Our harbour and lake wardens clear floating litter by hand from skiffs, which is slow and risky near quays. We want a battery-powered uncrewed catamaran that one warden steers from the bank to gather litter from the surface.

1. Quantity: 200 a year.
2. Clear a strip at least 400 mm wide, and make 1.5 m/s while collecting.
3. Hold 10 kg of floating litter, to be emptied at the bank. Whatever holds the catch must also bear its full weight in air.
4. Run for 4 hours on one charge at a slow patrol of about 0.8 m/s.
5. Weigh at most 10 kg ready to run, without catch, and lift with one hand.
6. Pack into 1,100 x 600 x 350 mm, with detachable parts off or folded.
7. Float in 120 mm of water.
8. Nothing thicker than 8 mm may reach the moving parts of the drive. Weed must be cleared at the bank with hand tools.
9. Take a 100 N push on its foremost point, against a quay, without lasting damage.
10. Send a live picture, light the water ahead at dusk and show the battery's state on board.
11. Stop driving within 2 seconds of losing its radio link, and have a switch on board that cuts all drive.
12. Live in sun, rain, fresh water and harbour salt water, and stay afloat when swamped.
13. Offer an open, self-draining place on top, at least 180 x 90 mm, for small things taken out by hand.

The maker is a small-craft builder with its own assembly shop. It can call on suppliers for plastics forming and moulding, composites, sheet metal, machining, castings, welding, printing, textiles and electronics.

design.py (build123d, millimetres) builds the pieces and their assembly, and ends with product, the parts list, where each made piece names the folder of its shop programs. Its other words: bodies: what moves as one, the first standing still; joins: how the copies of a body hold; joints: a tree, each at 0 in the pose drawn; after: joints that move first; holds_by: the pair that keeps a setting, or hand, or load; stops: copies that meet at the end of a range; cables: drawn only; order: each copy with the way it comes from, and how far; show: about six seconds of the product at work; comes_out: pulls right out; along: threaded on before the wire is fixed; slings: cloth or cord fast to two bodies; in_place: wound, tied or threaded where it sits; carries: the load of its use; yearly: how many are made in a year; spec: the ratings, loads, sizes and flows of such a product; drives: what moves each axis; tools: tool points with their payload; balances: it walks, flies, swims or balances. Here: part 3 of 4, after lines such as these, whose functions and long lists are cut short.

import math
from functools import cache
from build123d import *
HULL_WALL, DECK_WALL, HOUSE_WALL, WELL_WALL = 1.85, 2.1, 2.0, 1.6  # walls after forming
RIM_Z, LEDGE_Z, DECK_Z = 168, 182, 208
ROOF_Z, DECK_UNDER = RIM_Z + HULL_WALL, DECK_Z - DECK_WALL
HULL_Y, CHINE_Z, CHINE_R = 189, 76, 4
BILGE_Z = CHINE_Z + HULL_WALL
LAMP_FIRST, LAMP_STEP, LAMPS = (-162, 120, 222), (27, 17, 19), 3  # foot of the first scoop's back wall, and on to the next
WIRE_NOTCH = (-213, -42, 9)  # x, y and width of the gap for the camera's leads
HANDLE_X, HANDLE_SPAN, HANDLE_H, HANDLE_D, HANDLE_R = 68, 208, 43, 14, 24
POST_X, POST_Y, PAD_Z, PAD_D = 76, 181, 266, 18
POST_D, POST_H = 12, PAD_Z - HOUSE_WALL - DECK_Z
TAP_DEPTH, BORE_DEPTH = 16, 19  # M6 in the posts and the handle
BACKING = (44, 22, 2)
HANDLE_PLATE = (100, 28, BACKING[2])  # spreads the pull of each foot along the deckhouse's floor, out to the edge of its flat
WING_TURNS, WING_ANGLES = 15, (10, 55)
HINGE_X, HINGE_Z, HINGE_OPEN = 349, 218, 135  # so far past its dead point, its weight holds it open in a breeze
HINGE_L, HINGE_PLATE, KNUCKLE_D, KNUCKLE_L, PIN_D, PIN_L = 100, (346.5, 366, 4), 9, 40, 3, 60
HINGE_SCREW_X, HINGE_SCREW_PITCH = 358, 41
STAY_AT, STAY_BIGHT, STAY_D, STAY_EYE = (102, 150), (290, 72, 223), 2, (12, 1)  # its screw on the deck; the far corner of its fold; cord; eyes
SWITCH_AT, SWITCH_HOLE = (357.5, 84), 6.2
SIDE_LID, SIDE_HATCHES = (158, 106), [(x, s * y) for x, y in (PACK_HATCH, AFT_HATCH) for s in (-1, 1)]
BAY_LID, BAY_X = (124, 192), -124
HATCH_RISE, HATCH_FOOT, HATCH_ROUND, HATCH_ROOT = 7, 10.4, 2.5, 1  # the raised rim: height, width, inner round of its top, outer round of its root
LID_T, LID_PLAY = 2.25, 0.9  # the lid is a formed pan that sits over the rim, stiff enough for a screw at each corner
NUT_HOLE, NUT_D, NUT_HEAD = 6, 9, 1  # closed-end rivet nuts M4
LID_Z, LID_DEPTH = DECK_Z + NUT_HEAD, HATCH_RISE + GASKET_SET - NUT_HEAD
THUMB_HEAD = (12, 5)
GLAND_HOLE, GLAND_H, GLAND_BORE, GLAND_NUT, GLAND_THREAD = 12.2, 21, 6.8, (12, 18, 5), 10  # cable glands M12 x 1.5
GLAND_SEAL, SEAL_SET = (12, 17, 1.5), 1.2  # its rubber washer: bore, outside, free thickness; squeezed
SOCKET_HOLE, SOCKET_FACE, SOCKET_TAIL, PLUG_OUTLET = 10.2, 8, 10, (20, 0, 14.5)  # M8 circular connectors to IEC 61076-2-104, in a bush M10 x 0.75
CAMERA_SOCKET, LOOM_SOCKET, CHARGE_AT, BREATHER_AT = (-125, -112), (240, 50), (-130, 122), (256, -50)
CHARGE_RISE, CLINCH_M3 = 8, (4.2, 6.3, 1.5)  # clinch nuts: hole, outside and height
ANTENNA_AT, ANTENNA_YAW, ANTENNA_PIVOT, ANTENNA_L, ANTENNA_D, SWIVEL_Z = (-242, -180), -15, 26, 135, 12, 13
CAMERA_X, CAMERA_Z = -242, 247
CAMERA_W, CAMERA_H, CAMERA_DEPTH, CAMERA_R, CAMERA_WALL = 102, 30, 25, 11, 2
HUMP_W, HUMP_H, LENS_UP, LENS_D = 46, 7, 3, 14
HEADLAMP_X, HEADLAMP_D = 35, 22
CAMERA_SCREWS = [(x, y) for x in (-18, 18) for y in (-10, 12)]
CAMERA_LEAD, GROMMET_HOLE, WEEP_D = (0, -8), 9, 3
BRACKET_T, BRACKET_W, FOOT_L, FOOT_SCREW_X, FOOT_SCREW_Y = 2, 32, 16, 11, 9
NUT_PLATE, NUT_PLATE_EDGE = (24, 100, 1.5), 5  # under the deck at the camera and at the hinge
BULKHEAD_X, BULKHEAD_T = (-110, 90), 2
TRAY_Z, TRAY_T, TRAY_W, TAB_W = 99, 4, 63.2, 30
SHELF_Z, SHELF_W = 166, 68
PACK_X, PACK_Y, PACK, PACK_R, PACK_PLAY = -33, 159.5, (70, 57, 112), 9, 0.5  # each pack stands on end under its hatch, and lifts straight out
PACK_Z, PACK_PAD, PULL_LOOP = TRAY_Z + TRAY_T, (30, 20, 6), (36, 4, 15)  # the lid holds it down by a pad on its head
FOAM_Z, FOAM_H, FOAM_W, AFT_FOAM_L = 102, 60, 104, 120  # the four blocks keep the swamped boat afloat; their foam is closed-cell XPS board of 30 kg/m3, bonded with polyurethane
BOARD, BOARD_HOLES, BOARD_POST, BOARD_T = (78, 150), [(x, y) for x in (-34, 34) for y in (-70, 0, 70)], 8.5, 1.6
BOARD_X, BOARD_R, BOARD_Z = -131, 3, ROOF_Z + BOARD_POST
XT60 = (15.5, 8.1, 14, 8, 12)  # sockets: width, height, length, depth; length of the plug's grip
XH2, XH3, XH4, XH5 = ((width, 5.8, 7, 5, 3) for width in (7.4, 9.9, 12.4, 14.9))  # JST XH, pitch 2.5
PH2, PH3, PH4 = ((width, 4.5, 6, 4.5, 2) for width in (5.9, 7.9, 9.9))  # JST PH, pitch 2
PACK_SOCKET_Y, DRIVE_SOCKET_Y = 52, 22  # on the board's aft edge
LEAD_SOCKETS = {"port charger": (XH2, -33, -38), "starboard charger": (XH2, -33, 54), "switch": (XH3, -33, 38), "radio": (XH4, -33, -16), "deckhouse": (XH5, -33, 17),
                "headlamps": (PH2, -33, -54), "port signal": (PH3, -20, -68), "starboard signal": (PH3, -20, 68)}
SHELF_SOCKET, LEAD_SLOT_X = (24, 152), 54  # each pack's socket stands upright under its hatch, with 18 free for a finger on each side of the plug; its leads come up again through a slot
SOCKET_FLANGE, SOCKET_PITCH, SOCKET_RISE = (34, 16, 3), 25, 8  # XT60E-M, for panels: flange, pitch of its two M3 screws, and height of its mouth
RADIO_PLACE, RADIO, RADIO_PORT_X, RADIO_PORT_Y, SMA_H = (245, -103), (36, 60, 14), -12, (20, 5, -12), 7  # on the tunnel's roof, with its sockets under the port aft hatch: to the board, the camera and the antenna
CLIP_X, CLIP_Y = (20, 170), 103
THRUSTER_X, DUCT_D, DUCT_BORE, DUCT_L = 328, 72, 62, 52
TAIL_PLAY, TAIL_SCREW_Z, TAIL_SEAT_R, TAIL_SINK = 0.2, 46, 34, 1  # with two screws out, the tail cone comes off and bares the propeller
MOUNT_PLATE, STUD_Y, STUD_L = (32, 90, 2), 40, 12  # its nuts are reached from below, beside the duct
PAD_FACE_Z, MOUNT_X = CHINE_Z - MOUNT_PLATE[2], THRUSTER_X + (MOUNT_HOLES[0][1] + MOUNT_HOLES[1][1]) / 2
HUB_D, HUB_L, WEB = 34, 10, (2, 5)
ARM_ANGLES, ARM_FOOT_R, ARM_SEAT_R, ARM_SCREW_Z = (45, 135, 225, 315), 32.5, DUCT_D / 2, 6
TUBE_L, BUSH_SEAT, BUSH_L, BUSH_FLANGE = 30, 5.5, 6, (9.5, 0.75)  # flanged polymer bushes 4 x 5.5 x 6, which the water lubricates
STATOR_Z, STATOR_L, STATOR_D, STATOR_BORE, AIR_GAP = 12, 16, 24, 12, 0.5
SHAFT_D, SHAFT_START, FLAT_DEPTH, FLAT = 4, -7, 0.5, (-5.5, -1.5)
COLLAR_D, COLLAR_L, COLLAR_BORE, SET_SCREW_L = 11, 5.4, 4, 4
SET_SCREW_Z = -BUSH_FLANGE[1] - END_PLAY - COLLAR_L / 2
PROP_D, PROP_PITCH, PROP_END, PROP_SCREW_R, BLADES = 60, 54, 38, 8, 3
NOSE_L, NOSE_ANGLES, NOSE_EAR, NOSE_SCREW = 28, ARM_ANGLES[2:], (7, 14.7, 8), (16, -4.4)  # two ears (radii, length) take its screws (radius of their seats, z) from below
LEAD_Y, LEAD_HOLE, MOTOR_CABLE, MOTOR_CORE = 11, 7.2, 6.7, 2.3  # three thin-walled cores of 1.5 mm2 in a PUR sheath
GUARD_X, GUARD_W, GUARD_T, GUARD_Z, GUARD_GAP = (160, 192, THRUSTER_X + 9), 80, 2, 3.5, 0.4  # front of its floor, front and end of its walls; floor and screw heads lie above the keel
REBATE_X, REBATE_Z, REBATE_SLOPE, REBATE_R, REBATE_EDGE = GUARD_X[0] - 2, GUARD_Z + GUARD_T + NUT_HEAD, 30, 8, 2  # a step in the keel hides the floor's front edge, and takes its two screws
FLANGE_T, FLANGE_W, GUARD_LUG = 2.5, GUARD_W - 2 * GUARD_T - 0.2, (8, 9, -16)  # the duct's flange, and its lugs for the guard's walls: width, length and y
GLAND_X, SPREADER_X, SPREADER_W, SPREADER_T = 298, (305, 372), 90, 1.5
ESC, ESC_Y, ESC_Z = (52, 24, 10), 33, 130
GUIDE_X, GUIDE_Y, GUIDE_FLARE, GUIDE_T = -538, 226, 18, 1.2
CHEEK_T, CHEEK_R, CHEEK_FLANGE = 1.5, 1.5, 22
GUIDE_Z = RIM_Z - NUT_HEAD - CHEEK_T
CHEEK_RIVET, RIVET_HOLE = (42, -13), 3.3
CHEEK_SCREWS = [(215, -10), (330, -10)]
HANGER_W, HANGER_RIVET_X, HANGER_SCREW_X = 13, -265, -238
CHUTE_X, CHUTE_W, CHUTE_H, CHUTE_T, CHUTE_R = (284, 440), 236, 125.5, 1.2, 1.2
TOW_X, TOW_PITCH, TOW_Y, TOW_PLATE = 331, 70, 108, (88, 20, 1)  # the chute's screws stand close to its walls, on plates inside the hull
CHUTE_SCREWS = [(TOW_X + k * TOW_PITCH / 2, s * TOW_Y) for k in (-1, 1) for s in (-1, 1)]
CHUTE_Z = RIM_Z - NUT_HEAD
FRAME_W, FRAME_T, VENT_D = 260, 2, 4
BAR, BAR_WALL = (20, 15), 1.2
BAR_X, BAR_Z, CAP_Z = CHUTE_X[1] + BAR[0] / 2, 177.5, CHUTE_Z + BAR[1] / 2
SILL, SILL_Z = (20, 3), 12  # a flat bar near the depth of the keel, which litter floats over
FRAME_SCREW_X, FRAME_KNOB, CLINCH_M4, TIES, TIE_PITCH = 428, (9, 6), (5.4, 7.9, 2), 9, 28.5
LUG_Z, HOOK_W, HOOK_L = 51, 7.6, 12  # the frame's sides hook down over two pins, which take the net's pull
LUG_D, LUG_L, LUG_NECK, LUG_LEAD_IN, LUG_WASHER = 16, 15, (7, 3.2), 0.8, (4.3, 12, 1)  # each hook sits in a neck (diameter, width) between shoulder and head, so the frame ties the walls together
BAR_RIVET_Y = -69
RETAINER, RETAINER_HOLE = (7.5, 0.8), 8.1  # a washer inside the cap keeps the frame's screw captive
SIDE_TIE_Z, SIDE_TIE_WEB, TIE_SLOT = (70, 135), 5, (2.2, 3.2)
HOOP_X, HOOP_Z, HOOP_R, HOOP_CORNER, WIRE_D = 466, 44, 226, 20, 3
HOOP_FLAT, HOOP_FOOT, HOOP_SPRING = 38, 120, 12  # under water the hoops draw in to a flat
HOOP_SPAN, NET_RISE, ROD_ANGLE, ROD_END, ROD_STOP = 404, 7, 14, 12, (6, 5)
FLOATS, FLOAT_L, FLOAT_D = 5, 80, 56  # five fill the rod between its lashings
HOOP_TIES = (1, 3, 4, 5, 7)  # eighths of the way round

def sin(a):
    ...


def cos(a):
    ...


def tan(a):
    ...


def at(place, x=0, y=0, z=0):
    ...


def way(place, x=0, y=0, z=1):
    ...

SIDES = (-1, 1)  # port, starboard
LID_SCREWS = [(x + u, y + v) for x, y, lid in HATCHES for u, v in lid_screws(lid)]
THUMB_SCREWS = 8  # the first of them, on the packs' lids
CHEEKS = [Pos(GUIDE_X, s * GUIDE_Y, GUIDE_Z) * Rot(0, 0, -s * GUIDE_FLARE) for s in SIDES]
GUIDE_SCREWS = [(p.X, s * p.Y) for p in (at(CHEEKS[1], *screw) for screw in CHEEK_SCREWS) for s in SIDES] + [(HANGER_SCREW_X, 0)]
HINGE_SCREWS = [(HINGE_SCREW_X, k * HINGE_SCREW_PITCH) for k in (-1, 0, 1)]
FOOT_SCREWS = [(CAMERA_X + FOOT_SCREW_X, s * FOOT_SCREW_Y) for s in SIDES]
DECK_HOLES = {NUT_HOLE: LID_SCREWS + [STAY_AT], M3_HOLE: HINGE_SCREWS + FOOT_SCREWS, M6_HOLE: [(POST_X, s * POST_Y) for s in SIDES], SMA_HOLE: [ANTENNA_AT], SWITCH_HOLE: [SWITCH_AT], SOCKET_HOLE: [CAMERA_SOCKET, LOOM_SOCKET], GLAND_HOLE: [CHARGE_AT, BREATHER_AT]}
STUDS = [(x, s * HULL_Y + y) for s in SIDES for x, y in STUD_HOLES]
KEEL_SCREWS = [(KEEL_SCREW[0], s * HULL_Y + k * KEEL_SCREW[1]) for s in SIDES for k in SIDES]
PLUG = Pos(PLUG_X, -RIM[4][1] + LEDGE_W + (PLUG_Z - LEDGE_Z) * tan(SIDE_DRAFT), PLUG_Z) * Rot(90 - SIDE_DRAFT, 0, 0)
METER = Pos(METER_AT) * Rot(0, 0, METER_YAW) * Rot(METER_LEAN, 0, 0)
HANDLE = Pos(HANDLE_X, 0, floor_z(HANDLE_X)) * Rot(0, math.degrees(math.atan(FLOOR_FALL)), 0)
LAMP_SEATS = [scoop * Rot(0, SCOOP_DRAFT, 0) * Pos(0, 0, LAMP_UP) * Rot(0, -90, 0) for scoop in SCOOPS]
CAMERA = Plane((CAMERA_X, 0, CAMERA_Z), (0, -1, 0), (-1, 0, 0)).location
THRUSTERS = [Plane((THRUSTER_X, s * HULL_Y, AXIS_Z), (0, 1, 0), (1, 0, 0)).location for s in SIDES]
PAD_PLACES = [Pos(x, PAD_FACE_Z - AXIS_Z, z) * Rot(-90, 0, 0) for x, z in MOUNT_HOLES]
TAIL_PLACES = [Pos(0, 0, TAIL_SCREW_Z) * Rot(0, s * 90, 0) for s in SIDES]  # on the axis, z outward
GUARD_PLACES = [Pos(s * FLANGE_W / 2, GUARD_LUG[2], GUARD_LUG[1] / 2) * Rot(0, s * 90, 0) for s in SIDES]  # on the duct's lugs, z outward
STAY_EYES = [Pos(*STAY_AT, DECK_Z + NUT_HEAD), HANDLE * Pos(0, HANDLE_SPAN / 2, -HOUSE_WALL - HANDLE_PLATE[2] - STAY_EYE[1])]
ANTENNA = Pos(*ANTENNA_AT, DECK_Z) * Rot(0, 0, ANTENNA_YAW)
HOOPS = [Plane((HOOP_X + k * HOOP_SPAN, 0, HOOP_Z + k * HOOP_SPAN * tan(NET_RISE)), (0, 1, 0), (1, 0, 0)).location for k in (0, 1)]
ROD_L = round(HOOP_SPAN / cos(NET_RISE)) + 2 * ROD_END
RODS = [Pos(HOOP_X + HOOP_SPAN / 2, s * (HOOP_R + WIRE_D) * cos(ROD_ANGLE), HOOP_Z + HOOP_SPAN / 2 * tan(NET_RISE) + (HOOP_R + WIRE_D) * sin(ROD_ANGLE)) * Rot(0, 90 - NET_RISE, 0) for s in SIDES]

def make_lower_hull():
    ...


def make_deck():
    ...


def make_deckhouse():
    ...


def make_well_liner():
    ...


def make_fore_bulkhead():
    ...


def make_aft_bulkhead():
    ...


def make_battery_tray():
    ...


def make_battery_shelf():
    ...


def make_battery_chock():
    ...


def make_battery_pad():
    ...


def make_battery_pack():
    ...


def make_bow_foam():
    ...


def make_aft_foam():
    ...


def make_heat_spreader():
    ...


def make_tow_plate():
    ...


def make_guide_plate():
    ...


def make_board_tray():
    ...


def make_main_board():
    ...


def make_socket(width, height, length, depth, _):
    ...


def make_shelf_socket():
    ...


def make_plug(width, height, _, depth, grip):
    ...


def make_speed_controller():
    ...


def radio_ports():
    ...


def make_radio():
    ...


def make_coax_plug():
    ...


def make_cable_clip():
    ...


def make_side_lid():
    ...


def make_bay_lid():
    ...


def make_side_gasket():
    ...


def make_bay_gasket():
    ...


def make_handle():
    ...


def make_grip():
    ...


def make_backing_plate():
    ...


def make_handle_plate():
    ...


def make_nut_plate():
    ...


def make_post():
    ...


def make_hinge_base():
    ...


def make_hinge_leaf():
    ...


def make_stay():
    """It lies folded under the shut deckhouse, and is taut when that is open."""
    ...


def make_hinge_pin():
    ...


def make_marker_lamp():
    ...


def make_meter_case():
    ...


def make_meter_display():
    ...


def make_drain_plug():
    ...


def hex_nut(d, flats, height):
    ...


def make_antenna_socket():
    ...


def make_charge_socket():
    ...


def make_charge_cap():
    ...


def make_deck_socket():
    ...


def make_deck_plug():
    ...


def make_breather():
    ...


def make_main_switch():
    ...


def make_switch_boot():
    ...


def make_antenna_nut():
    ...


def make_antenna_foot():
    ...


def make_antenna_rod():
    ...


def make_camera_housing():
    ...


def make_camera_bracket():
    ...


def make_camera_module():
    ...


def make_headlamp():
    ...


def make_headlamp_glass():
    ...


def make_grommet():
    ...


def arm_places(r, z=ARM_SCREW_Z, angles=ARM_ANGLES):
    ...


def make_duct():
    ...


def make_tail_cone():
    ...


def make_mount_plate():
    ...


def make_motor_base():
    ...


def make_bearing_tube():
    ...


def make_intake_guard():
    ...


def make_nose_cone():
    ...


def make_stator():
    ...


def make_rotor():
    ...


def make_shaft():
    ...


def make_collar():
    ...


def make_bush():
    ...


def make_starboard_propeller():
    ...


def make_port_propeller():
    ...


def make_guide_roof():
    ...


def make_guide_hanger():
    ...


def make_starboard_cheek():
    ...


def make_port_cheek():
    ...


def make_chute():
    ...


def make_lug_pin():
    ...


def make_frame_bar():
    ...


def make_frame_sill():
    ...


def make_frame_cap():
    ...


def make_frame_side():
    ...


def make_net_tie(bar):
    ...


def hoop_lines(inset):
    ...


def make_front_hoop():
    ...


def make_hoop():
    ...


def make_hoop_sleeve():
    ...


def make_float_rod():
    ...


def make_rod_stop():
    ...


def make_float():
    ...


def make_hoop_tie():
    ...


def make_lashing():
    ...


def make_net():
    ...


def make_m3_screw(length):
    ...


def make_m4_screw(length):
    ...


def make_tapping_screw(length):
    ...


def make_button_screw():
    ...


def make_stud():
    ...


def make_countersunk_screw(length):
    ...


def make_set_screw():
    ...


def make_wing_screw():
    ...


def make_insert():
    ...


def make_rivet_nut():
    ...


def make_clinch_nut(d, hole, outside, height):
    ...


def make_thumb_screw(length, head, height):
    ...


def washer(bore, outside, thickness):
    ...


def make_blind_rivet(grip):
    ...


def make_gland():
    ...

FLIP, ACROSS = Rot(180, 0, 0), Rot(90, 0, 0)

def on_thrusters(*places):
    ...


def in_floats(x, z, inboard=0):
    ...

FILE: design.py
def at_packs(z):
    return [Pos(PACK_X, s * PACK_Y, z) for s in SIDES]


def level(places, z, turn=Rot()):
    return [Pos(x, y, z) * turn for x, y in places]


def lead_sockets(kind):
    return [MAIN_BOARD * Pos(x, y, BOARD_T + kind[2]) * Rot(0, 0, 90) for its_kind, x, y in LEAD_SOCKETS.values() if its_kind == kind]


POSTS = [Pos(POST_X, s * POST_Y, DECK_Z) for s in SIDES]
BACKING_PLATES = [post * Pos(0, 0, -DECK_WALL - BACKING[2]) * Rot(0, 0, 90) for post in POSTS]
HANDLE_PLATES = [HANDLE * Pos(0, s * HANDLE_SPAN / 2, -HOUSE_WALL - HANDLE_PLATE[2]) for s in SIDES]
GLANDS = in_floats(GLAND_X, BILGE_Z)
DECK_SOCKETS = level([CAMERA_SOCKET, LOOM_SOCKET], DECK_UNDER)
DECK_PLUGS = [socket * Pos(0, 0, SOCKET_FACE) * Rot(0, 0, turn) for socket, turn in zip(DECK_SOCKETS, (130, -20))]
HINGE = Pos(HINGE_X, 0, HINGE_Z)
MAIN_BOARD = Pos(BOARD_X, 0, BOARD_Z)
PACK_SOCKETS, DRIVE_SOCKETS = ([MAIN_BOARD * Plane((BOARD[0] / 2, s * y, BOARD_T + XT60[1] / 2), (0, 1, 0), (1, 0, 0)).location for s in SIDES] for y in (PACK_SOCKET_Y, DRIVE_SOCKET_Y))
TWO_WAYS, THREE_WAYS, FOUR_WAYS, FIVE_WAYS, LAMP_SOCKETS, SIGNAL_SOCKETS = (lead_sockets(kind) for kind in (XH2, XH3, XH4, XH5, PH2, PH3))
SHELF_TOP = SHELF_Z + TRAY_T
SHELF_SOCKETS = [Pos(SHELF_SOCKET[0], s * SHELF_SOCKET[1], SHELF_TOP + SOCKET_RISE) * Rot(0, 0, 90) for s in SIDES]
SOCKET_SCREWS = [(SHELF_SOCKET[0], s * SHELF_SOCKET[1] + k * SOCKET_PITCH / 2) for s in SIDES for k in SIDES]
RADIO_AT = Pos(*RADIO_PLACE, ROOF_Z) * Rot(0, 0, 90)
RADIO_SOCKETS, COAX_PLUG = [RADIO_AT * port for port in radio_ports()], RADIO_AT * Pos(RADIO_PORT_X, RADIO_PORT_Y[2], RADIO[2] + SMA_H)
ESCS = [place * Rot(0, -90, 0) for place in in_floats(SPREADER_X[0], ESC_Z, ESC_Y)]
BUSHES = on_thrusters(FLIP, Pos(0, 0, TUBE_L))
FRAME_SCREW = Pos(FRAME_SCREW_X, 0, CAP_Z + BAR[1] / 2)
LUGS = [Pos(FRAME_SCREW_X, s * CHUTE_W / 2, LUG_Z) * Rot(-s * 90, 0, 0) for s in SIDES]  # on the chute's walls, z outward
SIDE_TIES = [Pos(BAR_X + (BAR[0] - SIDE_TIE_WEB) / 2, s * (FRAME_W - FRAME_T) / 2, z) * Rot(-s * 90, 0, 0) for s in SIDES for z in SIDE_TIE_Z]
TIE_Y = [(k - TIES // 2) * TIE_PITCH for k in range(TIES)]
TIE_PLACES = [hoop * Plane(line @ (k / 8), (line % (k / 8)).cross(Vector(0, 0, 1)), line % (k / 8)).location for hoop, line in zip(HOOPS, hoop_lines(WIRE_D / 2)) for k in HOOP_TIES]
LASHINGS = [hoop * Rot(0, 0, 90 - s * (90 - ROD_ANGLE)) * Pos(HOOP_R, 0) * Rot(45, 0, 0) for hoop in HOOPS for s in SIDES]

if __name__ == "__main__":
    fore_bulkhead, aft_bulkhead, battery_tray, battery_pad = make_fore_bulkhead(), make_aft_bulkhead(), make_battery_tray(), make_battery_pad()
    battery_pack, battery_shelf, battery_chock, bow_foam, aft_foam = make_battery_pack(), make_battery_shelf(), make_battery_chock(), make_bow_foam(), make_aft_foam()
    heat_spreader, speed_controller, cable_clip, side_lid, side_gasket = make_heat_spreader(), make_speed_controller(), make_cable_clip(), make_side_lid(), make_side_gasket()
    backing_plate, handle_plate, post, marker_lamp, headlamp, headlamp_glass = make_backing_plate(), make_handle_plate(), make_post(), make_marker_lamp(), make_headlamp(), make_headlamp_glass()
    duct, motor_base, intake_guard, nose_cone, tail_cone = make_duct(), make_motor_base(), make_intake_guard(), make_nose_cone(), make_tail_cone()
    stator, rotor, shaft, collar, bush, bearing_tube = make_stator(), make_rotor(), make_shaft(), make_collar(), make_bush(), make_bearing_tube()
    xt60, xh2, xh3, xh4, xh5, ph2, ph3 = ((make_socket(*kind), make_plug(*kind)) for kind in (XT60, XH2, XH3, XH4, XH5, PH2, PH3))
    deck_socket, socket_nut, deck_plug, shelf_socket = make_deck_socket(), hex_nut(10, 12, 2.5), make_deck_plug(), make_shelf_socket()
    frame_side, tow_plate, lug_pin, lug_washer, hoop_tie = make_frame_side(), make_tow_plate(), make_lug_pin(), washer(*LUG_WASHER), make_hoop_tie()
    net_tie, sill_tie, side_tie = make_net_tie(BAR), make_net_tie(SILL), make_net_tie((SIDE_TIE_WEB, FRAME_T))
    hoop_sleeve, float_rod, net_float, lashing = make_hoop_sleeve(), make_float_rod(), make_float(), make_lashing()
    mount_plate, nut_plate, plate_nut, stud, rod_stop = make_mount_plate(), make_nut_plate(), make_clinch_nut(3, *CLINCH_M3), make_stud(), make_rod_stop()
    m3x6, m3x10, m3x12, m4x12, m4x16, thumb_screw = *(make_m3_screw(length) for length in (6, 10, 12)), make_m4_screw(12), make_m4_screw(16), make_thumb_screw(12, *THUMB_HEAD)
    tapper, sunk_6, sunk_8, sunk_12 = make_tapping_screw(9.5), *(make_countersunk_screw(length) for length in (6, 8, 12))
    button_screw, set_screw, wing_screw, insert = make_button_screw(), make_set_screw(), make_wing_screw(), make_insert()
    rivet_nut, guide_plate, cheek_rivet, lock_nut = make_rivet_nut(), make_guide_plate(), make_blind_rivet(GUIDE_T + CHEEK_T), hex_nut(3, 5.5, 4)
    gland, gland_seal, gland_nut = make_gland(), washer(*GLAND_SEAL), hex_nut(*GLAND_NUT)

    assembly = Compound(children=[
        Location() * make_lower_hull(),  # Lower hull-1
        Location() * make_deck(),  # Deck-1
        Location() * make_deckhouse(),  # Deckhouse-1
        Location() * make_well_liner(),  # Well liner-1
        *[Pos(BULKHEAD_X[0], 0) * Rot(0, 0, turn) * fore_bulkhead for turn in (180, 0)],  # Fore bulkhead

        *[Pos(BULKHEAD_X[1], 0) * Rot(0, 0, turn) * aft_bulkhead for turn in (180, 0)],  # Aft bulkhead
        *[place * battery_tray for place in at_packs(TRAY_Z)],  # Battery tray
        *[place * battery_chock for place in at_packs(PACK_Z)],  # Battery chock
        *[place * turn * battery_shelf for place, turn in zip(at_packs(SHELF_Z), (Pos(0, 0, TRAY_T) * FLIP, Rot()))],  # Battery shelf
        *[place * battery_pad for place in at_packs(PACK_Z + PACK[2])],  # Battery pad
        *[place * battery_pack for place in at_packs(PACK_Z)],  # Battery pack
        *[place * bow_foam for place in in_floats(BULKHEAD_X[0] - BULKHEAD_T / 2, FOAM_Z)],  # Bow foam
        *[place * aft_foam for place in in_floats(BULKHEAD_X[1] + BULKHEAD_T / 2, FOAM_Z)],  # Aft foam
        *[place * heat_spreader for place in in_floats(0, BILGE_Z)],  # Heat spreader
        *[place * speed_controller for place in ESCS],  # Speed controller
        *[Pos(TOW_X, s * TOW_Y, ROOF_Z) * tow_plate for s in SIDES],  # Tow plate
        *[cheek * Pos(x, s * y, ROOF_Z - GUIDE_Z) * Rot(0, 0, turn) * guide_plate for x, y in CHEEK_SCREWS for s, cheek, turn in zip(SIDES, CHEEKS, (180, 0))],  # Guide plate
        Pos(BOARD_X, 0, ROOF_Z) * make_board_tray(),  # Board tray-1
        MAIN_BOARD * make_main_board(),  # Main board-1
        *[MAIN_BOARD * place * tapper for place in level(BOARD_HOLES, BOARD_T)],  # Board screw
        *[place * xt60[0] for place in PACK_SOCKETS],  # Pack socket
        *[place * shelf_socket for place in SHELF_SOCKETS],  # Shelf socket
        *[place * m3x12 for place in level(SOCKET_SCREWS, SHELF_TOP + SOCKET_FLANGE[2])],  # Socket screw
        *[place * xt60[1] for place in PACK_SOCKETS + SHELF_SOCKETS],  # Pack plug
        *[place * xt60[0] for place in DRIVE_SOCKETS],  # Drive socket
        *[place * xt60[1] for place in DRIVE_SOCKETS],  # Drive plug
        *[place * xh2[0] for place in TWO_WAYS],  # Two-way socket
        *[place * xh2[1] for place in TWO_WAYS],  # Two-way plug
        *[place * xh3[0] for place in THREE_WAYS],  # Three-way socket
        *[place * xh3[1] for place in THREE_WAYS],  # Three-way plug
        *[place * xh4[0] for place in FOUR_WAYS],  # Four-way socket
        *[place * xh4[1] for place in FOUR_WAYS + RADIO_SOCKETS[:1]],  # Four-way plug
        *[place * xh5[0] for place in FIVE_WAYS],  # Five-way socket
        *[place * xh5[1] for place in FIVE_WAYS],  # Five-way plug
        *[place * ph2[0] for place in LAMP_SOCKETS],  # Lamp socket
        *[place * ph2[1] for place in LAMP_SOCKETS],  # Lamp plug
        *[place * ph3[0] for place in SIGNAL_SOCKETS],  # Signal socket
        *[place * ph3[1] for place in SIGNAL_SOCKETS],  # Signal plug
        RADIO_SOCKETS[1] * make_plug(*PH4),  # Camera plug-1
        RADIO_AT * make_radio(),  # Radio-1
        COAX_PLUG * make_coax_plug(),  # Coax plug-1
        *[Pos(x, s * CLIP_Y, ROOF_Z) * cable_clip for s in SIDES for x in CLIP_X],  # Cable clip
        *[place * Pos(0, 0, SEAL_SET) * gland for place in GLANDS],  # Cable gland
        *[place * gland_seal for place in GLANDS],  # Gland seal
        *[place * gland_nut for place in in_floats(GLAND_X, CHINE_Z - GLAND_NUT[2])],  # Gland nut
        *[place * deck_socket for place in DECK_SOCKETS],  # Deck socket
        *[place * Pos(0, 0, DECK_WALL) * socket_nut for place in DECK_SOCKETS],  # Deck socket nut
        *[place * deck_plug for place in DECK_PLUGS],  # Deck plug
        *[place * rivet_nut for place in level(DECK_HOLES[NUT_HOLE], DECK_Z) + level(GUIDE_SCREWS + CHUTE_SCREWS, RIM_Z, FLIP) + level(KEEL_SCREWS, REBATE_Z, FLIP)],  # Rivet nut
        *[place * side_gasket for place in level(SIDE_HATCHES, DECK_Z + HATCH_RISE)],  # Side gasket
        *[place * side_lid for place in level(SIDE_HATCHES, LID_Z)],  # Side lid
        Pos(BAY_X, 0, DECK_Z + HATCH_RISE) * make_bay_gasket(),  # Bay gasket-1
        Pos(BAY_X, 0, LID_Z) * make_bay_lid(),  # Bay lid-1
        *[place * thumb_screw for place in level(LID_SCREWS[:THUMB_SCREWS], LID_Z + LID_T)],  # Thumb screw
        *[place * m4x12 for place in level(LID_SCREWS[THUMB_SCREWS:], LID_Z + LID_T)],  # Lid screw
        HANDLE * make_handle(),  # Handle-1
        HANDLE * Pos(0, 0, HANDLE_H) * ACROSS * make_grip(),  # Grip-1
        *[place * post for place in POSTS],  # Post
        *[place * backing_plate for place in BACKING_PLATES],  # Backing plate
        *[place * handle_plate for place in HANDLE_PLATES],  # Handle plate
        *[place * FLIP * button_screw for place in BACKING_PLATES + HANDLE_PLATES[:1] + STAY_EYES[1:]],  # Button screw
        *[Pos(POST_X, s * POST_Y, PAD_Z) * Rot(0, 0, turn) * wing_screw for s, turn in zip(SIDES, WING_ANGLES)],  # Wing screw
        HINGE * make_hinge_base(),  # Hinge base-1
        HINGE * make_hinge_leaf(),  # Hinge leaf-1
        HINGE * Pos(0, PIN_L / 2) * ACROSS * make_hinge_pin(),  # Hinge pin-1
        Location() * make_stay(),  # Stay-1
        STAY_EYES[0] * Pos(0, 0, STAY_EYE[1]) * m4x12,  # Stay screw-1
        *[place * sunk_12 for place in level(HINGE_SCREWS, DECK_Z + HINGE_PLATE[2])],  # Hinge screw
        *[Pos(x, 0, DECK_UNDER - NUT_PLATE[2]) * Rot(0, 0, turn) * nut_plate for x, turn in ((HINGE_SCREW_X, 180), (CAMERA_X + FOOT_SCREW_X, 0))],  # Nut plate
        *[place * plate_nut for place in level(HINGE_SCREWS + FOOT_SCREWS, DECK_UNDER - NUT_PLATE[2], FLIP)],  # Plate nut
        *[place * lock_nut for place in level(STUDS, PAD_FACE_Z, FLIP) + level(SOCKET_SCREWS, SHELF_Z, FLIP)],  # Lock nut
        *[place * marker_lamp for place in LAMP_SEATS],  # Marker lamp
        METER * make_meter_case(),  # Voltmeter-1
        METER * Pos(0, 0, 0.5) * make_meter_display(),  # Voltmeter display-1
        PLUG * make_drain_plug(),  # Drain plug-1
        Pos(*SWITCH_AT, DECK_UNDER) * make_main_switch(),  # Main switch-1
        Pos(*SWITCH_AT, DECK_Z) * make_switch_boot(),  # Switch boot-1
        Pos(*CHARGE_AT, DECK_UNDER) * make_charge_socket(),  # Charge socket-1
        Pos(*CHARGE_AT, DECK_Z) * hex_nut(12, 14, 3),  # Charge socket nut-1
        Pos(*CHARGE_AT, DECK_Z + CHARGE_RISE) * make_charge_cap(),  # Charge cap-1
        Pos(*BREATHER_AT, DECK_Z) * make_breather(),  # Breather-1
        Pos(*BREATHER_AT, DECK_UNDER) * FLIP * gland_nut,  # Breather nut-1
        ANTENNA * Pos(0, 0, -DECK_WALL) * make_antenna_socket(),  # Antenna socket-1
        ANTENNA * hex_nut(6.35, 8, 2),  # Antenna socket nut-1
        ANTENNA * make_antenna_nut(),  # Antenna nut-1
        ANTENNA * make_antenna_foot(),  # Antenna foot-1
        ANTENNA * Pos(0, 0, ANTENNA_PIVOT) * make_antenna_rod(),  # Antenna rod-1
        CAMERA * make_camera_housing(),  # Camera housing-1
        CAMERA * make_camera_bracket(),  # Camera bracket-1
        CAMERA * Pos(0, LENS_UP, CAMERA_DEPTH - 3) * make_camera_module(),  # Camera-1
        *[CAMERA * Pos(s * HEADLAMP_X, 0) * headlamp for s in SIDES],  # Headlamp
        *[CAMERA * Pos(s * HEADLAMP_X, 0, CAMERA_DEPTH + 1) * headlamp_glass for s in SIDES],  # Headlamp glass
        CAMERA * Pos(CAMERA_LEAD) * make_grommet(),  # Grommet-1
        *[CAMERA * place * tapper for place in level(CAMERA_SCREWS, -BRACKET_T, FLIP)],  # Camera screw
        *[place * m3x10 for place in level(FOOT_SCREWS, DECK_Z + BRACKET_T)],  # Foot screw
        *[place * duct for place in THRUSTERS],  # Duct
        *[place * motor_base for place in THRUSTERS],  # Motor base
        *[place * bearing_tube for place in THRUSTERS],  # Bearing tube
        *[place * intake_guard for place in in_floats(0, 0)],  # Intake guard
        *[place * nose_cone for place in THRUSTERS],  # Nose cone
        *[place * tail_cone for place in THRUSTERS],  # Tail cone
        *[place * stator for place in on_thrusters(Pos(0, 0, STATOR_Z))],  # Stator
        *[place * rotor for place in THRUSTERS],  # Rotor
        *[place * shaft for place in THRUSTERS],  # Shaft
        *[place * collar for place in on_thrusters(Pos(0, 0, SET_SCREW_Z))],  # Collar
        *[place * bush for place in BUSHES],  # Bush
        THRUSTERS[0] * make_port_propeller(),  # Port propeller-1
        THRUSTERS[1] * make_starboard_propeller(),  # Starboard propeller-1
        *[place * set_screw for place in on_thrusters(Pos(0, SHAFT_D / 2 - FLAT_DEPTH + SET_SCREW_L, SET_SCREW_Z) * Rot(-90, 0, 0))],  # Set screw
        *[place * m3x6 for place in on_thrusters(*[Pos(s * PROP_SCREW_R, 0, PROP_END) for s in SIDES])],  # Propeller screw
        *[place * tapper for place in on_thrusters(*arm_places(*NOSE_SCREW, NOSE_ANGLES))],  # Nose screw
        *[place * tapper for place in on_thrusters(*arm_places(ARM_SEAT_R))],  # Arm screw
        *[place * Pos(0, 0, (GUARD_W - FLANGE_W) / 2) * m3x6 for place in on_thrusters(*GUARD_PLACES)],  # Guard screw
        *[place * m4x12 for place in level(KEEL_SCREWS, GUARD_Z, FLIP)],  # Keel screw
        *[place * Pos(0, 0, TAIL_SEAT_R) * sunk_8 for place in on_thrusters(*TAIL_PLACES)],  # Tail screw
        *[place * insert for place in on_thrusters(*PAD_PLACES) + on_thrusters(*[place * Pos(0, 0, DUCT_BORE / 2 - 2 * TAIL_PLAY) for place in TAIL_PLACES]) + on_thrusters(*GUARD_PLACES)],  # Insert
        *[place * mount_plate for place in in_floats(MOUNT_X, PAD_FACE_Z)],  # Mount plate
        *[place * Pos(0, 0, MOUNT_PLATE[2]) * sunk_6 for place in on_thrusters(*PAD_PLACES)],  # Thruster screw
        *[place * stud for place in level(STUDS, BILGE_Z + SPREADER_T, FLIP)],  # Stud
        Pos(0, 0, GUIDE_Z - GUIDE_T) * make_guide_roof(),  # Guide roof-1
        Pos(0, 0, GUIDE_Z) * make_guide_hanger(),  # Guide hanger-1
        CHEEKS[0] * make_port_cheek(),  # Port cheek-1
        CHEEKS[1] * make_starboard_cheek(),  # Starboard cheek-1
        *[cheek * Pos(CHEEK_RIVET[0], s * CHEEK_RIVET[1], CHEEK_T) * cheek_rivet for s, cheek in zip(SIDES, CHEEKS)],  # Cheek rivet
        Pos(HANGER_RIVET_X, 0, GUIDE_Z + CHEEK_T) * cheek_rivet,  # Hanger rivet-1
        *[place * m4x16 for place in level(GUIDE_SCREWS, GUIDE_Z - GUIDE_T, FLIP)],  # Guide screw
        Pos(0, 0, CHUTE_Z) * make_chute(),  # Chute-1
        *[place * m4x12 for place in level(CHUTE_SCREWS, CHUTE_Z - CHUTE_T, FLIP)],  # Chute screw
        Pos(FRAME_SCREW_X, 0, CHUTE_Z - CHUTE_T) * FLIP * make_clinch_nut(4, *CLINCH_M4),  # Clinch nut-1
        *[place * lug_pin for place in LUGS],  # Lug pin
        *[place * Pos(0, 0, -CHUTE_T) * FLIP * lug_washer for place in LUGS],  # Lug washer
        *[place * Pos(0, 0, -CHUTE_T - LUG_WASHER[2]) * FLIP * m4x12 for place in LUGS],  # Lug screw
        Pos(BAR_X, 0, BAR_Z) * make_frame_bar(),  # Frame bar-1
        Pos(BAR_X, BAR_RIVET_Y, BAR_Z + BAR[1] / 2) * make_blind_rivet(BAR_WALL),  # Bar rivet-1
        Pos(BAR_X, 0, SILL_Z) * make_frame_sill(),  # Frame sill-1
        Pos(FRAME_SCREW_X, 0, CAP_Z) * make_frame_cap(),  # Frame cap-1
        *[Pos(0, y) * ACROSS * frame_side for y in (FRAME_T - FRAME_W / 2, FRAME_W / 2)],  # Frame side
        FRAME_SCREW * make_thumb_screw(20, *FRAME_KNOB),  # Frame screw-1
        Pos(FRAME_SCREW_X, 0, CHUTE_Z + 4) * washer(4, *RETAINER),  # Retainer-1
        Location() * make_net(),  # Net-1
        *[place * net_tie for place in level([(BAR_X, y) for y in TIE_Y], BAR_Z)],  # Net tie
        *[place * sill_tie for place in level([(BAR_X, y) for y in TIE_Y[1::2]], SILL_Z, FLIP)],  # Sill tie
        *[place * side_tie for place in SIDE_TIES],  # Side tie
        HOOPS[0] * make_front_hoop(),  # Front hoop-1
        HOOPS[1] * make_hoop(),  # Hoop-1
        *[place * Pos(0, -HOOP_FLAT) * Rot(0, 90, 0) * hoop_sleeve for place in HOOPS],  # Hoop sleeve
        *[place * hoop_tie for place in TIE_PLACES],  # Hoop tie
        *[place * float_rod for place in RODS],  # Float rod
        *[place * Pos(0, 0, (k - FLOATS // 2) * FLOAT_L) * net_float for place in RODS for k in range(FLOATS)],  # Float
        *[place * Pos(0, 0, s * (ROD_L - ROD_STOP[1]) / 2) * rod_stop for place in RODS for s in SIDES],  # Rod stop
        *[place * lashing for place in LASHINGS],  # Lashing
    ])


# Cables. Each runs along straight stretches between corners, which are rounded on three diameters.
# A motor's three cores meet its controller in bullet plugs, which pass the gland one by one

OVER_BOARD, IN_CLIPS = 201.5, ROOF_Z + 4.5


def stretches(corners, k):
    """The ways into and out of a corner."""
    return [(corners[i + 1] - corners[i]).normalized() for i in (max(k - 1, 0), min(k, len(corners) - 2))]


def lead(d, colour, corners, bodies=("hull", "hull"), change=0):
    """The first body carries the corners before change, the second the rest."""
    corners, through = [Vector(p) for p in corners], []
    for k, p in enumerate(corners):
        u, v = stretches(corners, k)
        reach = 3.1 * d * tan(u.get_angle(v) / 2)
        for point, along in ((p - u * reach, u), (p + v * reach, v))[:2 if reach > 0.01 else 1]:
            through.append([bodies[k >= change], [round(c, 2) for c in point], [round(c, 3) for c in along]])
    return {"d": d, "finish": colour + " rubber", "through": through}


def beside(corners, shift):
    """The corners of a lead that keeps beside these; shift is where it starts from them."""
    corners, shift, moved = [Vector(p) for p in corners], Vector(shift), []
    for k, p in enumerate(corners):
        u, v = stretches(corners, k)
        mitre = shift.dot(v) / (1 + u.dot(v))
        moved.append(p + shift - u * mitre)
        shift -= (u + v) * mitre
    return moved


def pair(d, corners, across, body="hull", colours=("red", "black")):
    return [lead(d, colour, beside(corners, Vector(across) * s * (d / 2 + 0.05)), (body, body)) for s, colour in zip(SIDES, colours)]


def plug_way(name):
    """Up out of the plug in one of the board's small sockets."""
    kind, *place = LEAD_SOCKETS[name]
    x, y, z = at(MAIN_BOARD, *place, BOARD_T + kind[2] + kind[4])
    return [Vector(x, y, z), Vector(x, y, OVER_BOARD)]


def drive_cables(n, s):
    board, shelf, pack = at(PACK_SOCKETS[n], z=XT60[4]), at(SHELF_SOCKETS[n], z=-XT60[2]), at(SHELF_SOCKETS[n], z=XT60[4])
    drive, signal = at(DRIVE_SOCKETS[n], z=XT60[4]), plug_way(("port", "starboard")[n] + " signal")
    power_in, signal_in, motor_out = at(ESCS[n], ESC[0] / 2, -s * 4, ESC[2] / 2), at(ESCS[n], ESC[0] / 2, s * 7, ESC[2] / 2), at(ESCS[n], 0, s * ESC[1] / 2, SPREADER_X[0] - GLAND_X)
    gland, sheath_end, turn, bow, sag = (GLAND_X, s * HULL_Y), at(THRUSTERS[n], 0, LEAD_Y, HUB_L - 3), board.X + 14, pack.Y + s * 27, shelf.Z - 14
    cores = [Vector(0, 0.6 * MOTOR_CORE * sin(a), -0.6 * MOTOR_CORE * cos(a)) + sheath_end for a in (0, 120, 240)]
    return [
        *pair(3.6, [pack, (pack.X, pack.Y, 211), (pack.X, bow, 211), (pack.X, bow, 184), (PACK_X + PACK[0] / 2, bow, 184)], (0, 1, 0)),  # the bow is slack for pulling the plug
        *pair(3.6, [board, (turn, board.Y, board.Z), (turn, s * CLIP_Y, board.Z), (LEAD_SLOT_X, s * CLIP_Y, board.Z), (LEAD_SLOT_X, shelf.Y, board.Z), (LEAD_SLOT_X, shelf.Y, sag), (shelf.X, shelf.Y, sag), shelf], (0, 1, 0)),
        *pair(3.6, [drive, (-76, drive.Y, drive.Z), (-56, drive.Y, IN_CLIPS), (-36, drive.Y, IN_CLIPS), (-36, s * CLIP_Y, IN_CLIPS), (204, s * CLIP_Y, IN_CLIPS), (204, power_in.Y, IN_CLIPS), (power_in.X, power_in.Y, IN_CLIPS), power_in], (0, 1, 0)),
        *pair(1.5, [*signal, (-61, signal[1].Y, OVER_BOARD), (-61, s * 112, OVER_BOARD), (-45, s * 112, 185), (-10, s * 112, IN_CLIPS), (190, s * 112, IN_CLIPS), (190, signal_in.Y, IN_CLIPS), (signal_in.X, signal_in.Y, IN_CLIPS), signal_in], (0, 1, 0), colours=("white", "black")),
        lead(MOTOR_CABLE, "black", [motor_out, (*gland, motor_out.Z), (*gland, sheath_end.Z), sheath_end]),
        *[lead(MOTOR_CORE, colour, [core, (THRUSTER_X + STATOR_Z - 1.5, core.Y, core.Z)]) for core, colour in zip(cores, ("blue", "green", "white"))],
    ]


def plug_outlet(n):
    """Out of the angled plug in one of the deck's sockets."""
    reach, _, height = PLUG_OUTLET
    return [at(DECK_PLUGS[n], x, 0, height - 0.5) for x in (reach, reach + 6)]


def camera_cables():
    """Inside, from the radio and the board to the deck's socket. Outside, from its plug over the bay's lid, under the deckhouse's edge and in at the grommet."""
    x, y, tail, grommet, low = *CAMERA_SOCKET, DECK_UNDER - SOCKET_TAIL, at(CAMERA, *CAMERA_LEAD), DECK_Z + 2.6
    run = [*plug_outlet(0), (-174, WIRE_NOTCH[1], 225), (-188, WIRE_NOTCH[1], 225), (-199, WIRE_NOTCH[1], low), (-226, WIRE_NOTCH[1], low), (-226, -20, 226), (-226, 0, grommet.Z), (CAMERA_X - 5, 0, grommet.Z)]
    lamp_side, plug, radio = HEADLAMP_X - HEADLAMP_D / 2, plug_way("headlamps"), at(RADIO_SOCKETS[1], z=PH4[4])
    cables = [
        lead(3, "black", [radio, (radio.X, radio.Y, 205), (radio.X, -150, 205), (200, -150, 183), (170, -121, 179), (-50, -121, 179), (x + 30, -121, 186), (x + 2, y, 186), (x + 2, y, tail)]),
        *pair(1.5, [*plug, (plug[1].X, -72, OVER_BOARD), (x - 24, y + 8, 186), (x - 2, y, 186), (x - 2, y, tail)], (1, 0, 0)),
        lead(3, "black", [*beside(run, (0, 0, -1)), at(CAMERA, 0, LENS_UP - 8, CAMERA_DEPTH - 13)])]
    for s, colour in zip(SIDES, ("red", "black")):
        cables.append(lead(1.5, colour, [*beside(run, way(DECK_PLUGS[0], 0, s * 0.8, 1.3)), at(CAMERA, 12, s * 0.8 - 4, 6), at(CAMERA, 17, s * 0.8, 6), at(CAMERA, lamp_side, s * 0.8, 6)]))
    return cables + pair(1.5, [at(CAMERA, s * lamp_side, 3, 3) for s in SIDES], (0, 0, 1))


def deckhouse_cables():
    """Four wires leave the deck's plug and cross over in a bow along the hinge: two for the voltmeter, and two that go on from lamp to lamp."""
    plug, backs = plug_way("deckhouse"), [[at(seat, z=z) for z in (-7, -13)] for seat in LAMP_SEATS]
    cables = [lead(3.5, "grey", [*plug, (-57, plug[1].Y, OVER_BOARD), (-57, 88, OVER_BOARD - 5), (-8, 93, IN_CLIPS), (220, 93, IN_CLIPS), (LOOM_SOCKET[0], 80, IN_CLIPS), (*LOOM_SOCKET, IN_CLIPS), (*LOOM_SOCKET, DECK_UNDER - SOCKET_TAIL)])]
    loom = [*plug_outlet(1), (290, 20, 214), (296, -28, 212), (330, -32, 212), (306, -60, 213), (330, -84, 214), (298, -84, 224), (280, -120, 226)]
    for s, colour in zip(SIDES, ("red", "black")):
        meter = [at(METER, s * 2, 8.5, z) for z in (-13, -10)]
        lamps = [(200, -160 + s, 234), (-50, -164 + s, 252), *[p + Vector(0, s * 0.8) for p in backs[LAMPS - 1][::-1]]]
        for row, tail in zip(SIDES, (meter, lamps)):
            cables.append(lead(1.5, colour, [*beside(loom, way(DECK_PLUGS[1], 0, s * 0.8, row * 0.8)), *tail], ("hull", "deckhouse"), len(loom) - 3))
    links = [(k, k + 1) for k in range(2 * LAMPS - 1) if k != LAMPS - 1] + [(0, LAMPS)]
    return cables + [wire for a, b in links for wire in pair(1.2, [*backs[a], *backs[b][::-1]], way(LAMP_SEATS[a], 1, 0, 0), "deckhouse")]


def cables():
    (radio, _), switch, port, starboard = (plug_way(name) for name in ("radio", "switch", "port charger", "starboard charger"))
    link, coax, (x, y), poles = at(RADIO_SOCKETS[0], z=XH4[4]), at(COAX_PLUG, z=6), CHARGE_AT, DECK_UNDER - 12
    return [
        *drive_cables(0, -1), *drive_cables(1, 1), *camera_cables(), *deckhouse_cables(),
        lead(3.5, "grey", [radio, (radio.X, radio.Y, 207), (-138, radio.Y, 207), (-138, -70, 207), (-118, -93, 189.5), (-50, -93, 189.5), (-8, -93, IN_CLIPS), (183, -93, IN_CLIPS), (201, -93, 187), (201, -125, 187), (link.X, -147, 206), (link.X, link.Y, 206), link]),
        lead(2.5, "black", [coax, (coax.X, coax.Y, 206), (coax.X, -170, 206), (coax.X - 20, -215, 190), (130, -245, 184), (50, -245, 184), (0, -212, 187), (-190, -210, 187), (*ANTENNA_AT, 187), (*ANTENNA_AT, DECK_UNDER - 5)]),
        *pair(2, [*starboard, (starboard[1].X, 76, OVER_BOARD), (x - 20, y - 22, 181), (x, y - 3, 181), (x, y - 3, poles)], (1, 0, 0)),
        *pair(2, [*port, (-177, -26, 192), (-177, 70, 188), (x - 30, y - 10, 181), (x, y + 3, 181), (x, y + 3, poles)], (1, 0, 0)),
        lead(3, "grey", [*switch, (-64, switch[1].Y, OVER_BOARD), (-64, 62, 190), (-60, 97, 190), (-30, 97, 190), (-22, 97, 180), (0, 97, IN_CLIPS), (250, 97, IN_CLIPS), (300, 95, 184), (335, SWITCH_AT[1], 184), (*SWITCH_AT, 184), (*SWITCH_AT, DECK_UNDER - 11)]),
    ]


def copies(name, first, last=None):
    """The first so many copies of a piece, or those from first to last."""
    return [f"{name}-{k}" for k in (range(1, first + 1) if last is None else range(first, last + 1))]


def put(names, way_in, travel):
    return {"put": names if isinstance(names, list) else [names], "from": [round(c, 4) for c in way_in], "travel": travel}


def thread(male, d, pitch, z0, z1, x=0, y=0):
    return {"male": male, "d": d, "pitch": pitch, "from": [x, y, z0], "to": [x, y, z1]}


def made(folder, material, finish, **more):
    return {"folder": folder, "material": material, "finish": finish, **more}


def bought(name, material, finish, grams, *threads, **more):
    return {"bought": name, "material": material, "finish": finish, "grams": grams, **({"threads": list(threads)} if threads else {}), **more}


def stainless(name):
    return {"bought": name, "finish": "stainless steel"}


ABOVE, BELOW, AHEAD, ASTERN = (0, 0, 1), (0, 0, -1), (-1, 0, 0), (1, 0, 0)
FRAME_BARS = ["Frame bar-1", "Frame sill-1", "Frame cap-1"]

PROPELLERS, BOTH_HOOPS = ["Port propeller-1", "Starboard propeller-1"], ["Front hoop-1", "Hoop-1"]
WHITE, BLACK, POWDER, YELLOW = "#f2f3f5 plastic", "#17181b plastic", "#262b33 paint", "#f5c914 plastic"
MOTOR = "flooded brushless outrunner motor 2416, frameless: coated stator and magnet bell, 650 KV, 12 V, 15 A in water, 18 A peak"
GLAND = "sealing gland with locknut, M12 x 1.5, thread 10 long, for 3.5 to 7 mm of cable, PA6, IP68"
AERIAL = "2.4 GHz 5 dBi dipole antenna with friction swivel and knuckle, SMA"
SMA = "SMA bulkhead socket with O-ring, nut and coaxial pigtail"
CHARGER = "circular panel socket, 4 sunk poles, 5 A, M12 x 1, IP67, with nut"
DECK_SOCKET = "M8 circular panel socket, 6 poles, 1.5 A, rear mount M10 x 0.75, IP67, with O-ring, nut and leads"
BREATHER = "pressure-equalising vent with ePTFE membrane and locknut, M12 x 1.5, IP68"
VOLTMETER = "three-digit panel voltmeter 5 to 30 V, 46 x 28, sealed front"
CONNECTORS = [("Pack", "XT60 power connector, 30 A,", YELLOW, 4), ("Drive", "XT60 power connector, 30 A,", YELLOW, 4),
              ("Two-way", "JST XH connector, 2 poles, 3 A,", WHITE, 0.2), ("Three-way", "JST XH connector, 3 poles, 3 A,", WHITE, 0.3), ("Four-way", "JST XH connector, 4 poles, 3 A,", WHITE, 0.4), ("Five-way", "JST XH connector, 5 poles, 3 A,", WHITE, 0.5),
              ("Lamp", "JST PH connector, 2 poles, 2 A,", WHITE, 0.1), ("Signal", "JST PH connector, 3 poles, 2 A,", WHITE, 0.15)]
HEADLAMP = "LED lamp module 12 V 3 W, 400 lm, 22 mm, sealed aluminium body"


def turning(n):
    return [f"Rotor-{n}", f"Shaft-{n}", f"Collar-{n}", f"Set screw-{n}", PROPELLERS[n - 1], *copies("Propeller screw", 2 * n - 1, 2 * n)]


def side_steps(n):
    def radially(name, first, places):
        return [put(f"{name}-{first + k}", way(THRUSTERS[n - 1] * place), 20) for k, place in enumerate(places)]

    return [
        {"group": f"rotor {n}", "steps": [{"put": [f"Rotor-{n}"]}, put(f"Shaft-{n}", AHEAD, 28)]},
        {"group": f"motor {n}", "steps": [
            {"put": [f"Motor base-{n}"]}, put(f"Bearing tube-{n}", ASTERN, 15), put(f"Bush-{2 * n - 1}", AHEAD, 20), put(f"Bush-{2 * n}", ASTERN, 10), put(f"Stator-{n}", ASTERN, 25), put(f"@rotor {n}", ASTERN, 45), put(f"Collar-{n}", AHEAD, 20), put(f"Set screw-{n}", ABOVE, 20),
            put(PROPELLERS[n - 1], ASTERN, 30), put(copies("Propeller screw", 2 * n - 1, 2 * n), ASTERN, 12), put(f"Nose cone-{n}", AHEAD, 15), *radially("Nose screw", 2 * n - 1, arm_places(*NOSE_SCREW, NOSE_ANGLES))]},
        {"group": f"tail {n}", "steps": [{"put": [f"Tail cone-{n}"]}, *radially("Insert", 2 * n + 7, TAIL_PLACES)]},
        {"group": f"thruster {n}", "steps": [
            {"put": [f"Duct-{n}"]}, put(copies("Insert", 4 * n - 3, 4 * n), ABOVE, 10), *radially("Insert", 2 * n + 11, GUARD_PLACES), put(f"@motor {n}", AHEAD, 45),
            *radially("Arm screw", 4 * n - 3, arm_places(ARM_SEAT_R)), put(f"Mount plate-{n}", ABOVE, 10), put(copies("Thruster screw", 4 * n - 3, 4 * n), ABOVE, 10),
            put(f"@tail {n}", ASTERN, 15), *radially("Tail screw", 2 * n - 1, TAIL_PLACES)]},
        {"group": f"spreader {n}", "steps": [{"put": [f"Heat spreader-{n}"]}, put(copies("Stud", 4 * n - 3, 4 * n), ABOVE, 15)]},
        {"group": f"shelf {n}", "steps": [
            {"put": [f"Battery shelf-{n}"]}, put(f"Shelf socket-{n}", ABOVE, 20), put(copies("Socket screw", 2 * n - 1, 2 * n), ABOVE, 25), put(copies("Lock nut", 2 * n + 7, 2 * n + 8), BELOW, 15)]},
        {"group": f"cradle {n}", "steps": [
            {"put": [f"Fore bulkhead-{n}"]}, put(f"Battery tray-{n}", ASTERN, 10), put(f"@shelf {n}", ASTERN, 10), put(f"Aft bulkhead-{n}", ASTERN, 10), put(f"Battery chock-{n}", (0, SIDES[n - 1], 0), 90),
            put(f"Bow foam-{n}", AHEAD, 10), put(f"Aft foam-{n}", ASTERN, 10)]},
        {"group": f"pack {n}", "steps": [{"put": [f"Battery pack-{n}"]}, put(f"Battery pad-{n}", ABOVE, 10)]},
        {"group": f"hoop {n}", "steps": [{"put": [BOTH_HOOPS[n - 1]]}, {"put": [f"Hoop sleeve-{n}"], "along": BOTH_HOOPS[n - 1]}]},
        {"group": f"float string {n}", "steps": [{"put": [f"Float rod-{n}"]}, *[put(name, way(RODS[n - 1]), ROD_L) for name in copies("Float", FLOATS * (n - 1) + 1, FLOATS * n)],
                                                 *[put(name, way(RODS[n - 1]) * s, 10) for name, s in zip(copies("Rod stop", 2 * n - 1, 2 * n), SIDES)]]},
    ]


HOUSE_PARTS = ["Deckhouse-1", "Hinge leaf-1", "Handle-1", "Grip-1", *copies("Handle plate", 2), *copies("Button screw", 3, 4), *copies("Marker lamp", 2 * LAMPS), "Voltmeter-1", "Voltmeter display-1"]
SOCKETS, PLUGS = ([name for kind, places in zip(CONNECTORS, (PACK_SOCKETS, DRIVE_SOCKETS, TWO_WAYS, THREE_WAYS, FOUR_WAYS, FIVE_WAYS, LAMP_SOCKETS, SIGNAL_SOCKETS)) for name in copies(f"{kind[0]} {half}", len(places))] for half in ("socket", "plug"))
RADIO_PLUGS = [f"Four-way plug-{len(FOUR_WAYS) + 1}", "Camera plug-1"]
DECK_NUTS, ALL_NUTS = len(DECK_HOLES[NUT_HOLE]), len(DECK_HOLES[NUT_HOLE] + GUIDE_SCREWS + CHUTE_SCREWS + KEEL_SCREWS)
FRAME_TIES = {**dict.fromkeys(copies("Net tie", TIES), "Frame bar-1"), **dict.fromkeys(copies("Sill tie", TIES // 2), "Frame sill-1"), **{name: f"Frame side-{k // 2 + 1}" for k, name in enumerate(copies("Side tie", len(SIDE_TIES)))}}
TIE = "cable tie 2.5 x 100, nylon, 80 N"

product = {
    "name": "Litter-collecting catamaran with towed net",
    "yearly": 200,
    "pieces": {
        "Lower hull": made("lower_hull", "ASA", BLACK),
        "Deck": made("deck", "ASA", WHITE),
        "Deckhouse": made("deckhouse", "ASA", WHITE),
        "Well liner": made("well_liner", "ASA", BLACK),
        "Fore bulkhead": made("fore_bulkhead", "ABS", "grey plastic"),
        "Aft bulkhead": made("aft_bulkhead", "ABS", "grey plastic"),
        "Battery tray": made("battery_tray", "ABS", "grey plastic"),
        "Battery shelf": made("battery_shelf", "ABS", "grey plastic"),
        "Battery chock": made("battery_chock", "ABS", "grey plastic"),
        "Battery pad": made("battery_pad", "foam", "black rubber"),
        "Bow foam": made("bow_foam", "foam", "#d9dcd6 plastic"),
        "Aft foam": made("aft_foam", "foam", "#d9dcd6 plastic"),
        "Heat spreader": made("heat_spreader", "aluminium 5052-H32", "aluminium"),
        "Tow plate": made("tow_plate", "aluminium 5052-H32", "aluminium"),
        "Guide plate": made("guide_plate", "aluminium 5052-H32", "aluminium"),
        "Board tray": made("board_tray", "PA12", BLACK),
        "Main board": made("main_board", "FR4", "green plastic"),
        "Side gasket": made("side_gasket", "foam", "black rubber"),
        "Bay gasket": made("bay_gasket", "foam", "black rubber"),
        "Side lid": made("side_lid", "ASA", WHITE),
        "Bay lid": made("bay_lid", "ASA", WHITE),
        "Handle": made("handle", "aluminium 6061-T4", "aluminium", threads=[thread(False, 6, 1, 0, TAP_DEPTH, y=s * HANDLE_SPAN / 2) for s in SIDES]),
        "Grip": made("grip", "foam", "black rubber"),
        "Post": made("post", "aluminium 6061-T6", "aluminium", threads=[thread(False, 6, 1, 0, TAP_DEPTH), thread(False, 6, 1, POST_H, POST_H - TAP_DEPTH)]),
        "Backing plate": made("backing_plate", "aluminium 5052-H32", "aluminium"),
        "Handle plate": made("handle_plate", "aluminium 5052-H32", "aluminium"),
        "Nut plate": made("nut_plate", "aluminium 5052-H32", "aluminium"),
        "Hinge base": made("hinge_base", "PA12", WHITE),
        "Hinge leaf": made("hinge_leaf", "PA12", WHITE),
        "Camera housing": made("camera_housing", "PA12", BLACK),
        "Camera bracket": made("camera_bracket", "aluminium 5052-H32", POWDER),
        "Duct": made("duct", "PA6-GF30", BLACK),
        "Mount plate": made("mount_plate", "aluminium 5052-H32", "aluminium"),
        "Motor base": made("motor_base", "PA12", BLACK),
        "Bearing tube": made("bearing_tube", "stainless steel 316", "stainless steel"),
        "Intake guard": made("intake_guard", "aluminium 5052-H32", "black anodised aluminium"),
        "Tail cone": made("tail_cone", "PA12", BLACK),
        "Nose cone": made("nose_cone", "PA12", BLACK),
        "Shaft": made("shaft", "stainless steel 316", "stainless steel"),
        "Collar": made("collar", "stainless steel 316", "stainless steel"),
        "Port propeller": made("port_propeller", "PA12", BLACK),
        "Starboard propeller": made("starboard_propeller", "PA12", BLACK),
        "Guide roof": made("guide_roof", "aluminium 5052-H32", POWDER),
        "Guide hanger": made("guide_hanger", "aluminium 5052-H32", POWDER),
        "Port cheek": made("port_cheek", "aluminium 5052-H32", POWDER),
        "Starboard cheek": made("starboard_cheek", "aluminium 5052-H32", POWDER),
        "Chute": made("chute", "aluminium 5052-H32", POWDER),
        "Lug pin": made("lug_pin", "aluminium 6061-T6", "black anodised aluminium", threads=[thread(False, 4, 0.7, 0, LUG_L)]),
        "Frame bar": made("frame_bar", "aluminium 6063-T6", POWDER),
        "Frame sill": made("frame_sill", "aluminium 6063-T6", POWDER),
        "Frame cap": made("frame_cap", "aluminium 6063-T6", POWDER),
        "Frame side": made("frame_side", "aluminium 5052-H32", POWDER),
        "Front hoop": made("front_hoop", "stainless steel 316", "stainless steel"),
        "Hoop": made("hoop", "stainless steel 316", "stainless steel"),
        "Float rod": made("float_rod", "stainless steel 316", "stainless steel"),
        "Battery pack": bought("lithium-ion pack 11.1 V 12 Ah, 3S6P 18650, with 30 A protection board and thermistor, XT60 lead and pull loop", "lithium-ion cells", "blue plastic", 850),
        "Stay": bought("lanyard of 2 mm polyester cord with eyes for M4 and M6, 500 long, 600 N", "polyester cord", "black fabric", 4, flexible=True),
        "Speed controller": bought("reversible brushless speed controller 30 A, 7 to 17 V, potted, sensorless, current limit set to 18 A, with stall and heat cut-outs", "aluminium", "blue paint", 28),
        **{f"{name} {half}": bought(f"{kind} {half}", "PA6", finish, grams) for name, kind, finish, grams in CONNECTORS for half in ("socket", "plug")},
        "Shelf socket": bought("XT60 power connector, 30 A, panel socket with flange (XT60E-M)", "PA6", YELLOW, 6),
        "Radio": bought("2.4 GHz control and video link, on-board unit, 12 V 4 W", "aluminium", "dark grey paint", 45, thread(True, 6.35, 0.706, RADIO[2], RADIO[2] + SMA_H, RADIO_PORT_X, RADIO_PORT_Y[2])),
        "Camera plug": bought("JST PH connector, 4 poles, 2 A, plug", "PA6", WHITE, 0.2),
        "Coax plug": bought("SMA crimp plug for 2.5 mm coaxial lead", "brass", "brass", 2, thread(False, 6.35, 0.706, -5, 0)),
        "Cable clip": bought("self-adhesive cable clamp 25 x 6, nylon", "PA6", WHITE, 1.5),
        "Cable gland": bought(GLAND, "PA6", BLACK, 4.2, thread(True, 12, 1.5, 0, -GLAND_THREAD)),
        "Gland seal": bought("sealing washer 12 x 17 x 1.5, EPDM", "rubber EPDM", "black rubber", 0.2),
        "Gland nut": bought(GLAND, "PA6", BLACK, 1, thread(False, 12, 1.5, 0, GLAND_NUT[2])),
        "Deck socket": bought(DECK_SOCKET, "brass", "chrome", 5.8, thread(True, 10, 0.75, 0, SOCKET_FACE), thread(False, 8, 1, SOCKET_FACE, SOCKET_FACE - 7)),
        "Deck socket nut": bought(DECK_SOCKET, "brass", "chrome", 1, thread(False, 10, 0.75, 0, 2.5)),
        "Deck plug": bought("M8 circular plug, 6 poles, 1.5 A, angled, IP67, wired on the bench", "PA6", BLACK, 5, thread(True, 8, 1, 0, -6)),
        "Rivet nut": bought("blind rivet nut M4, flat head, closed end, knurled body, sheet 0.5-3, stainless steel", "stainless steel 316", "stainless steel", 2, thread(False, 4, 0.7, -4.5, -14)),
        "Thumb screw": bought("knurled thumb screw M4 x 12, head 12, stainless steel", "stainless steel 316", "stainless steel", 5.5, thread(True, 4, 0.7, -12, 0)),
        "Frame screw": bought("knurled thumb screw M4 x 20, head 9, stainless steel, blackened", "stainless steel 316", "blackened steel", 4.8, thread(True, 4, 0.7, -20, 0)),
        "Retainer": bought("push-on retaining washer for M4, 7.5 x 0.8, nylon", "PA6", WHITE, 0.03),
        "Wing screw": bought("wing screw M6 x 16, DIN 316, stainless steel", "stainless steel 316", "stainless steel", 14.2, thread(True, 6, 1, -16, 0)),
        "Marker lamp": bought("LED marker lamp 12 V 20 mA in a 7 mm chrome holder", "brass", "chrome", 2),
        "Voltmeter": bought(VOLTMETER, "ABS", BLACK, 12),
        "Voltmeter display": bought(VOLTMETER, "acrylic", "#4a5058 plastic", 1),
        "Drain plug": bought("blanking plug for a 10 mm hole, EPDM", "rubber EPDM", "black rubber", 0.8),
        "Main switch": bought("miniature toggle switch, changeover (SPDT on-on), 28 V 3 A, bush M6 x 0.75", "brass", "chrome", 5, thread(True, 6, 0.75, 0, DECK_WALL + 4)),
        "Switch boot": bought("sealing boot with nut M6 x 0.75 for a toggle switch", "silicone", "black rubber", 1, thread(False, 6, 0.75, 0, 4.5)),
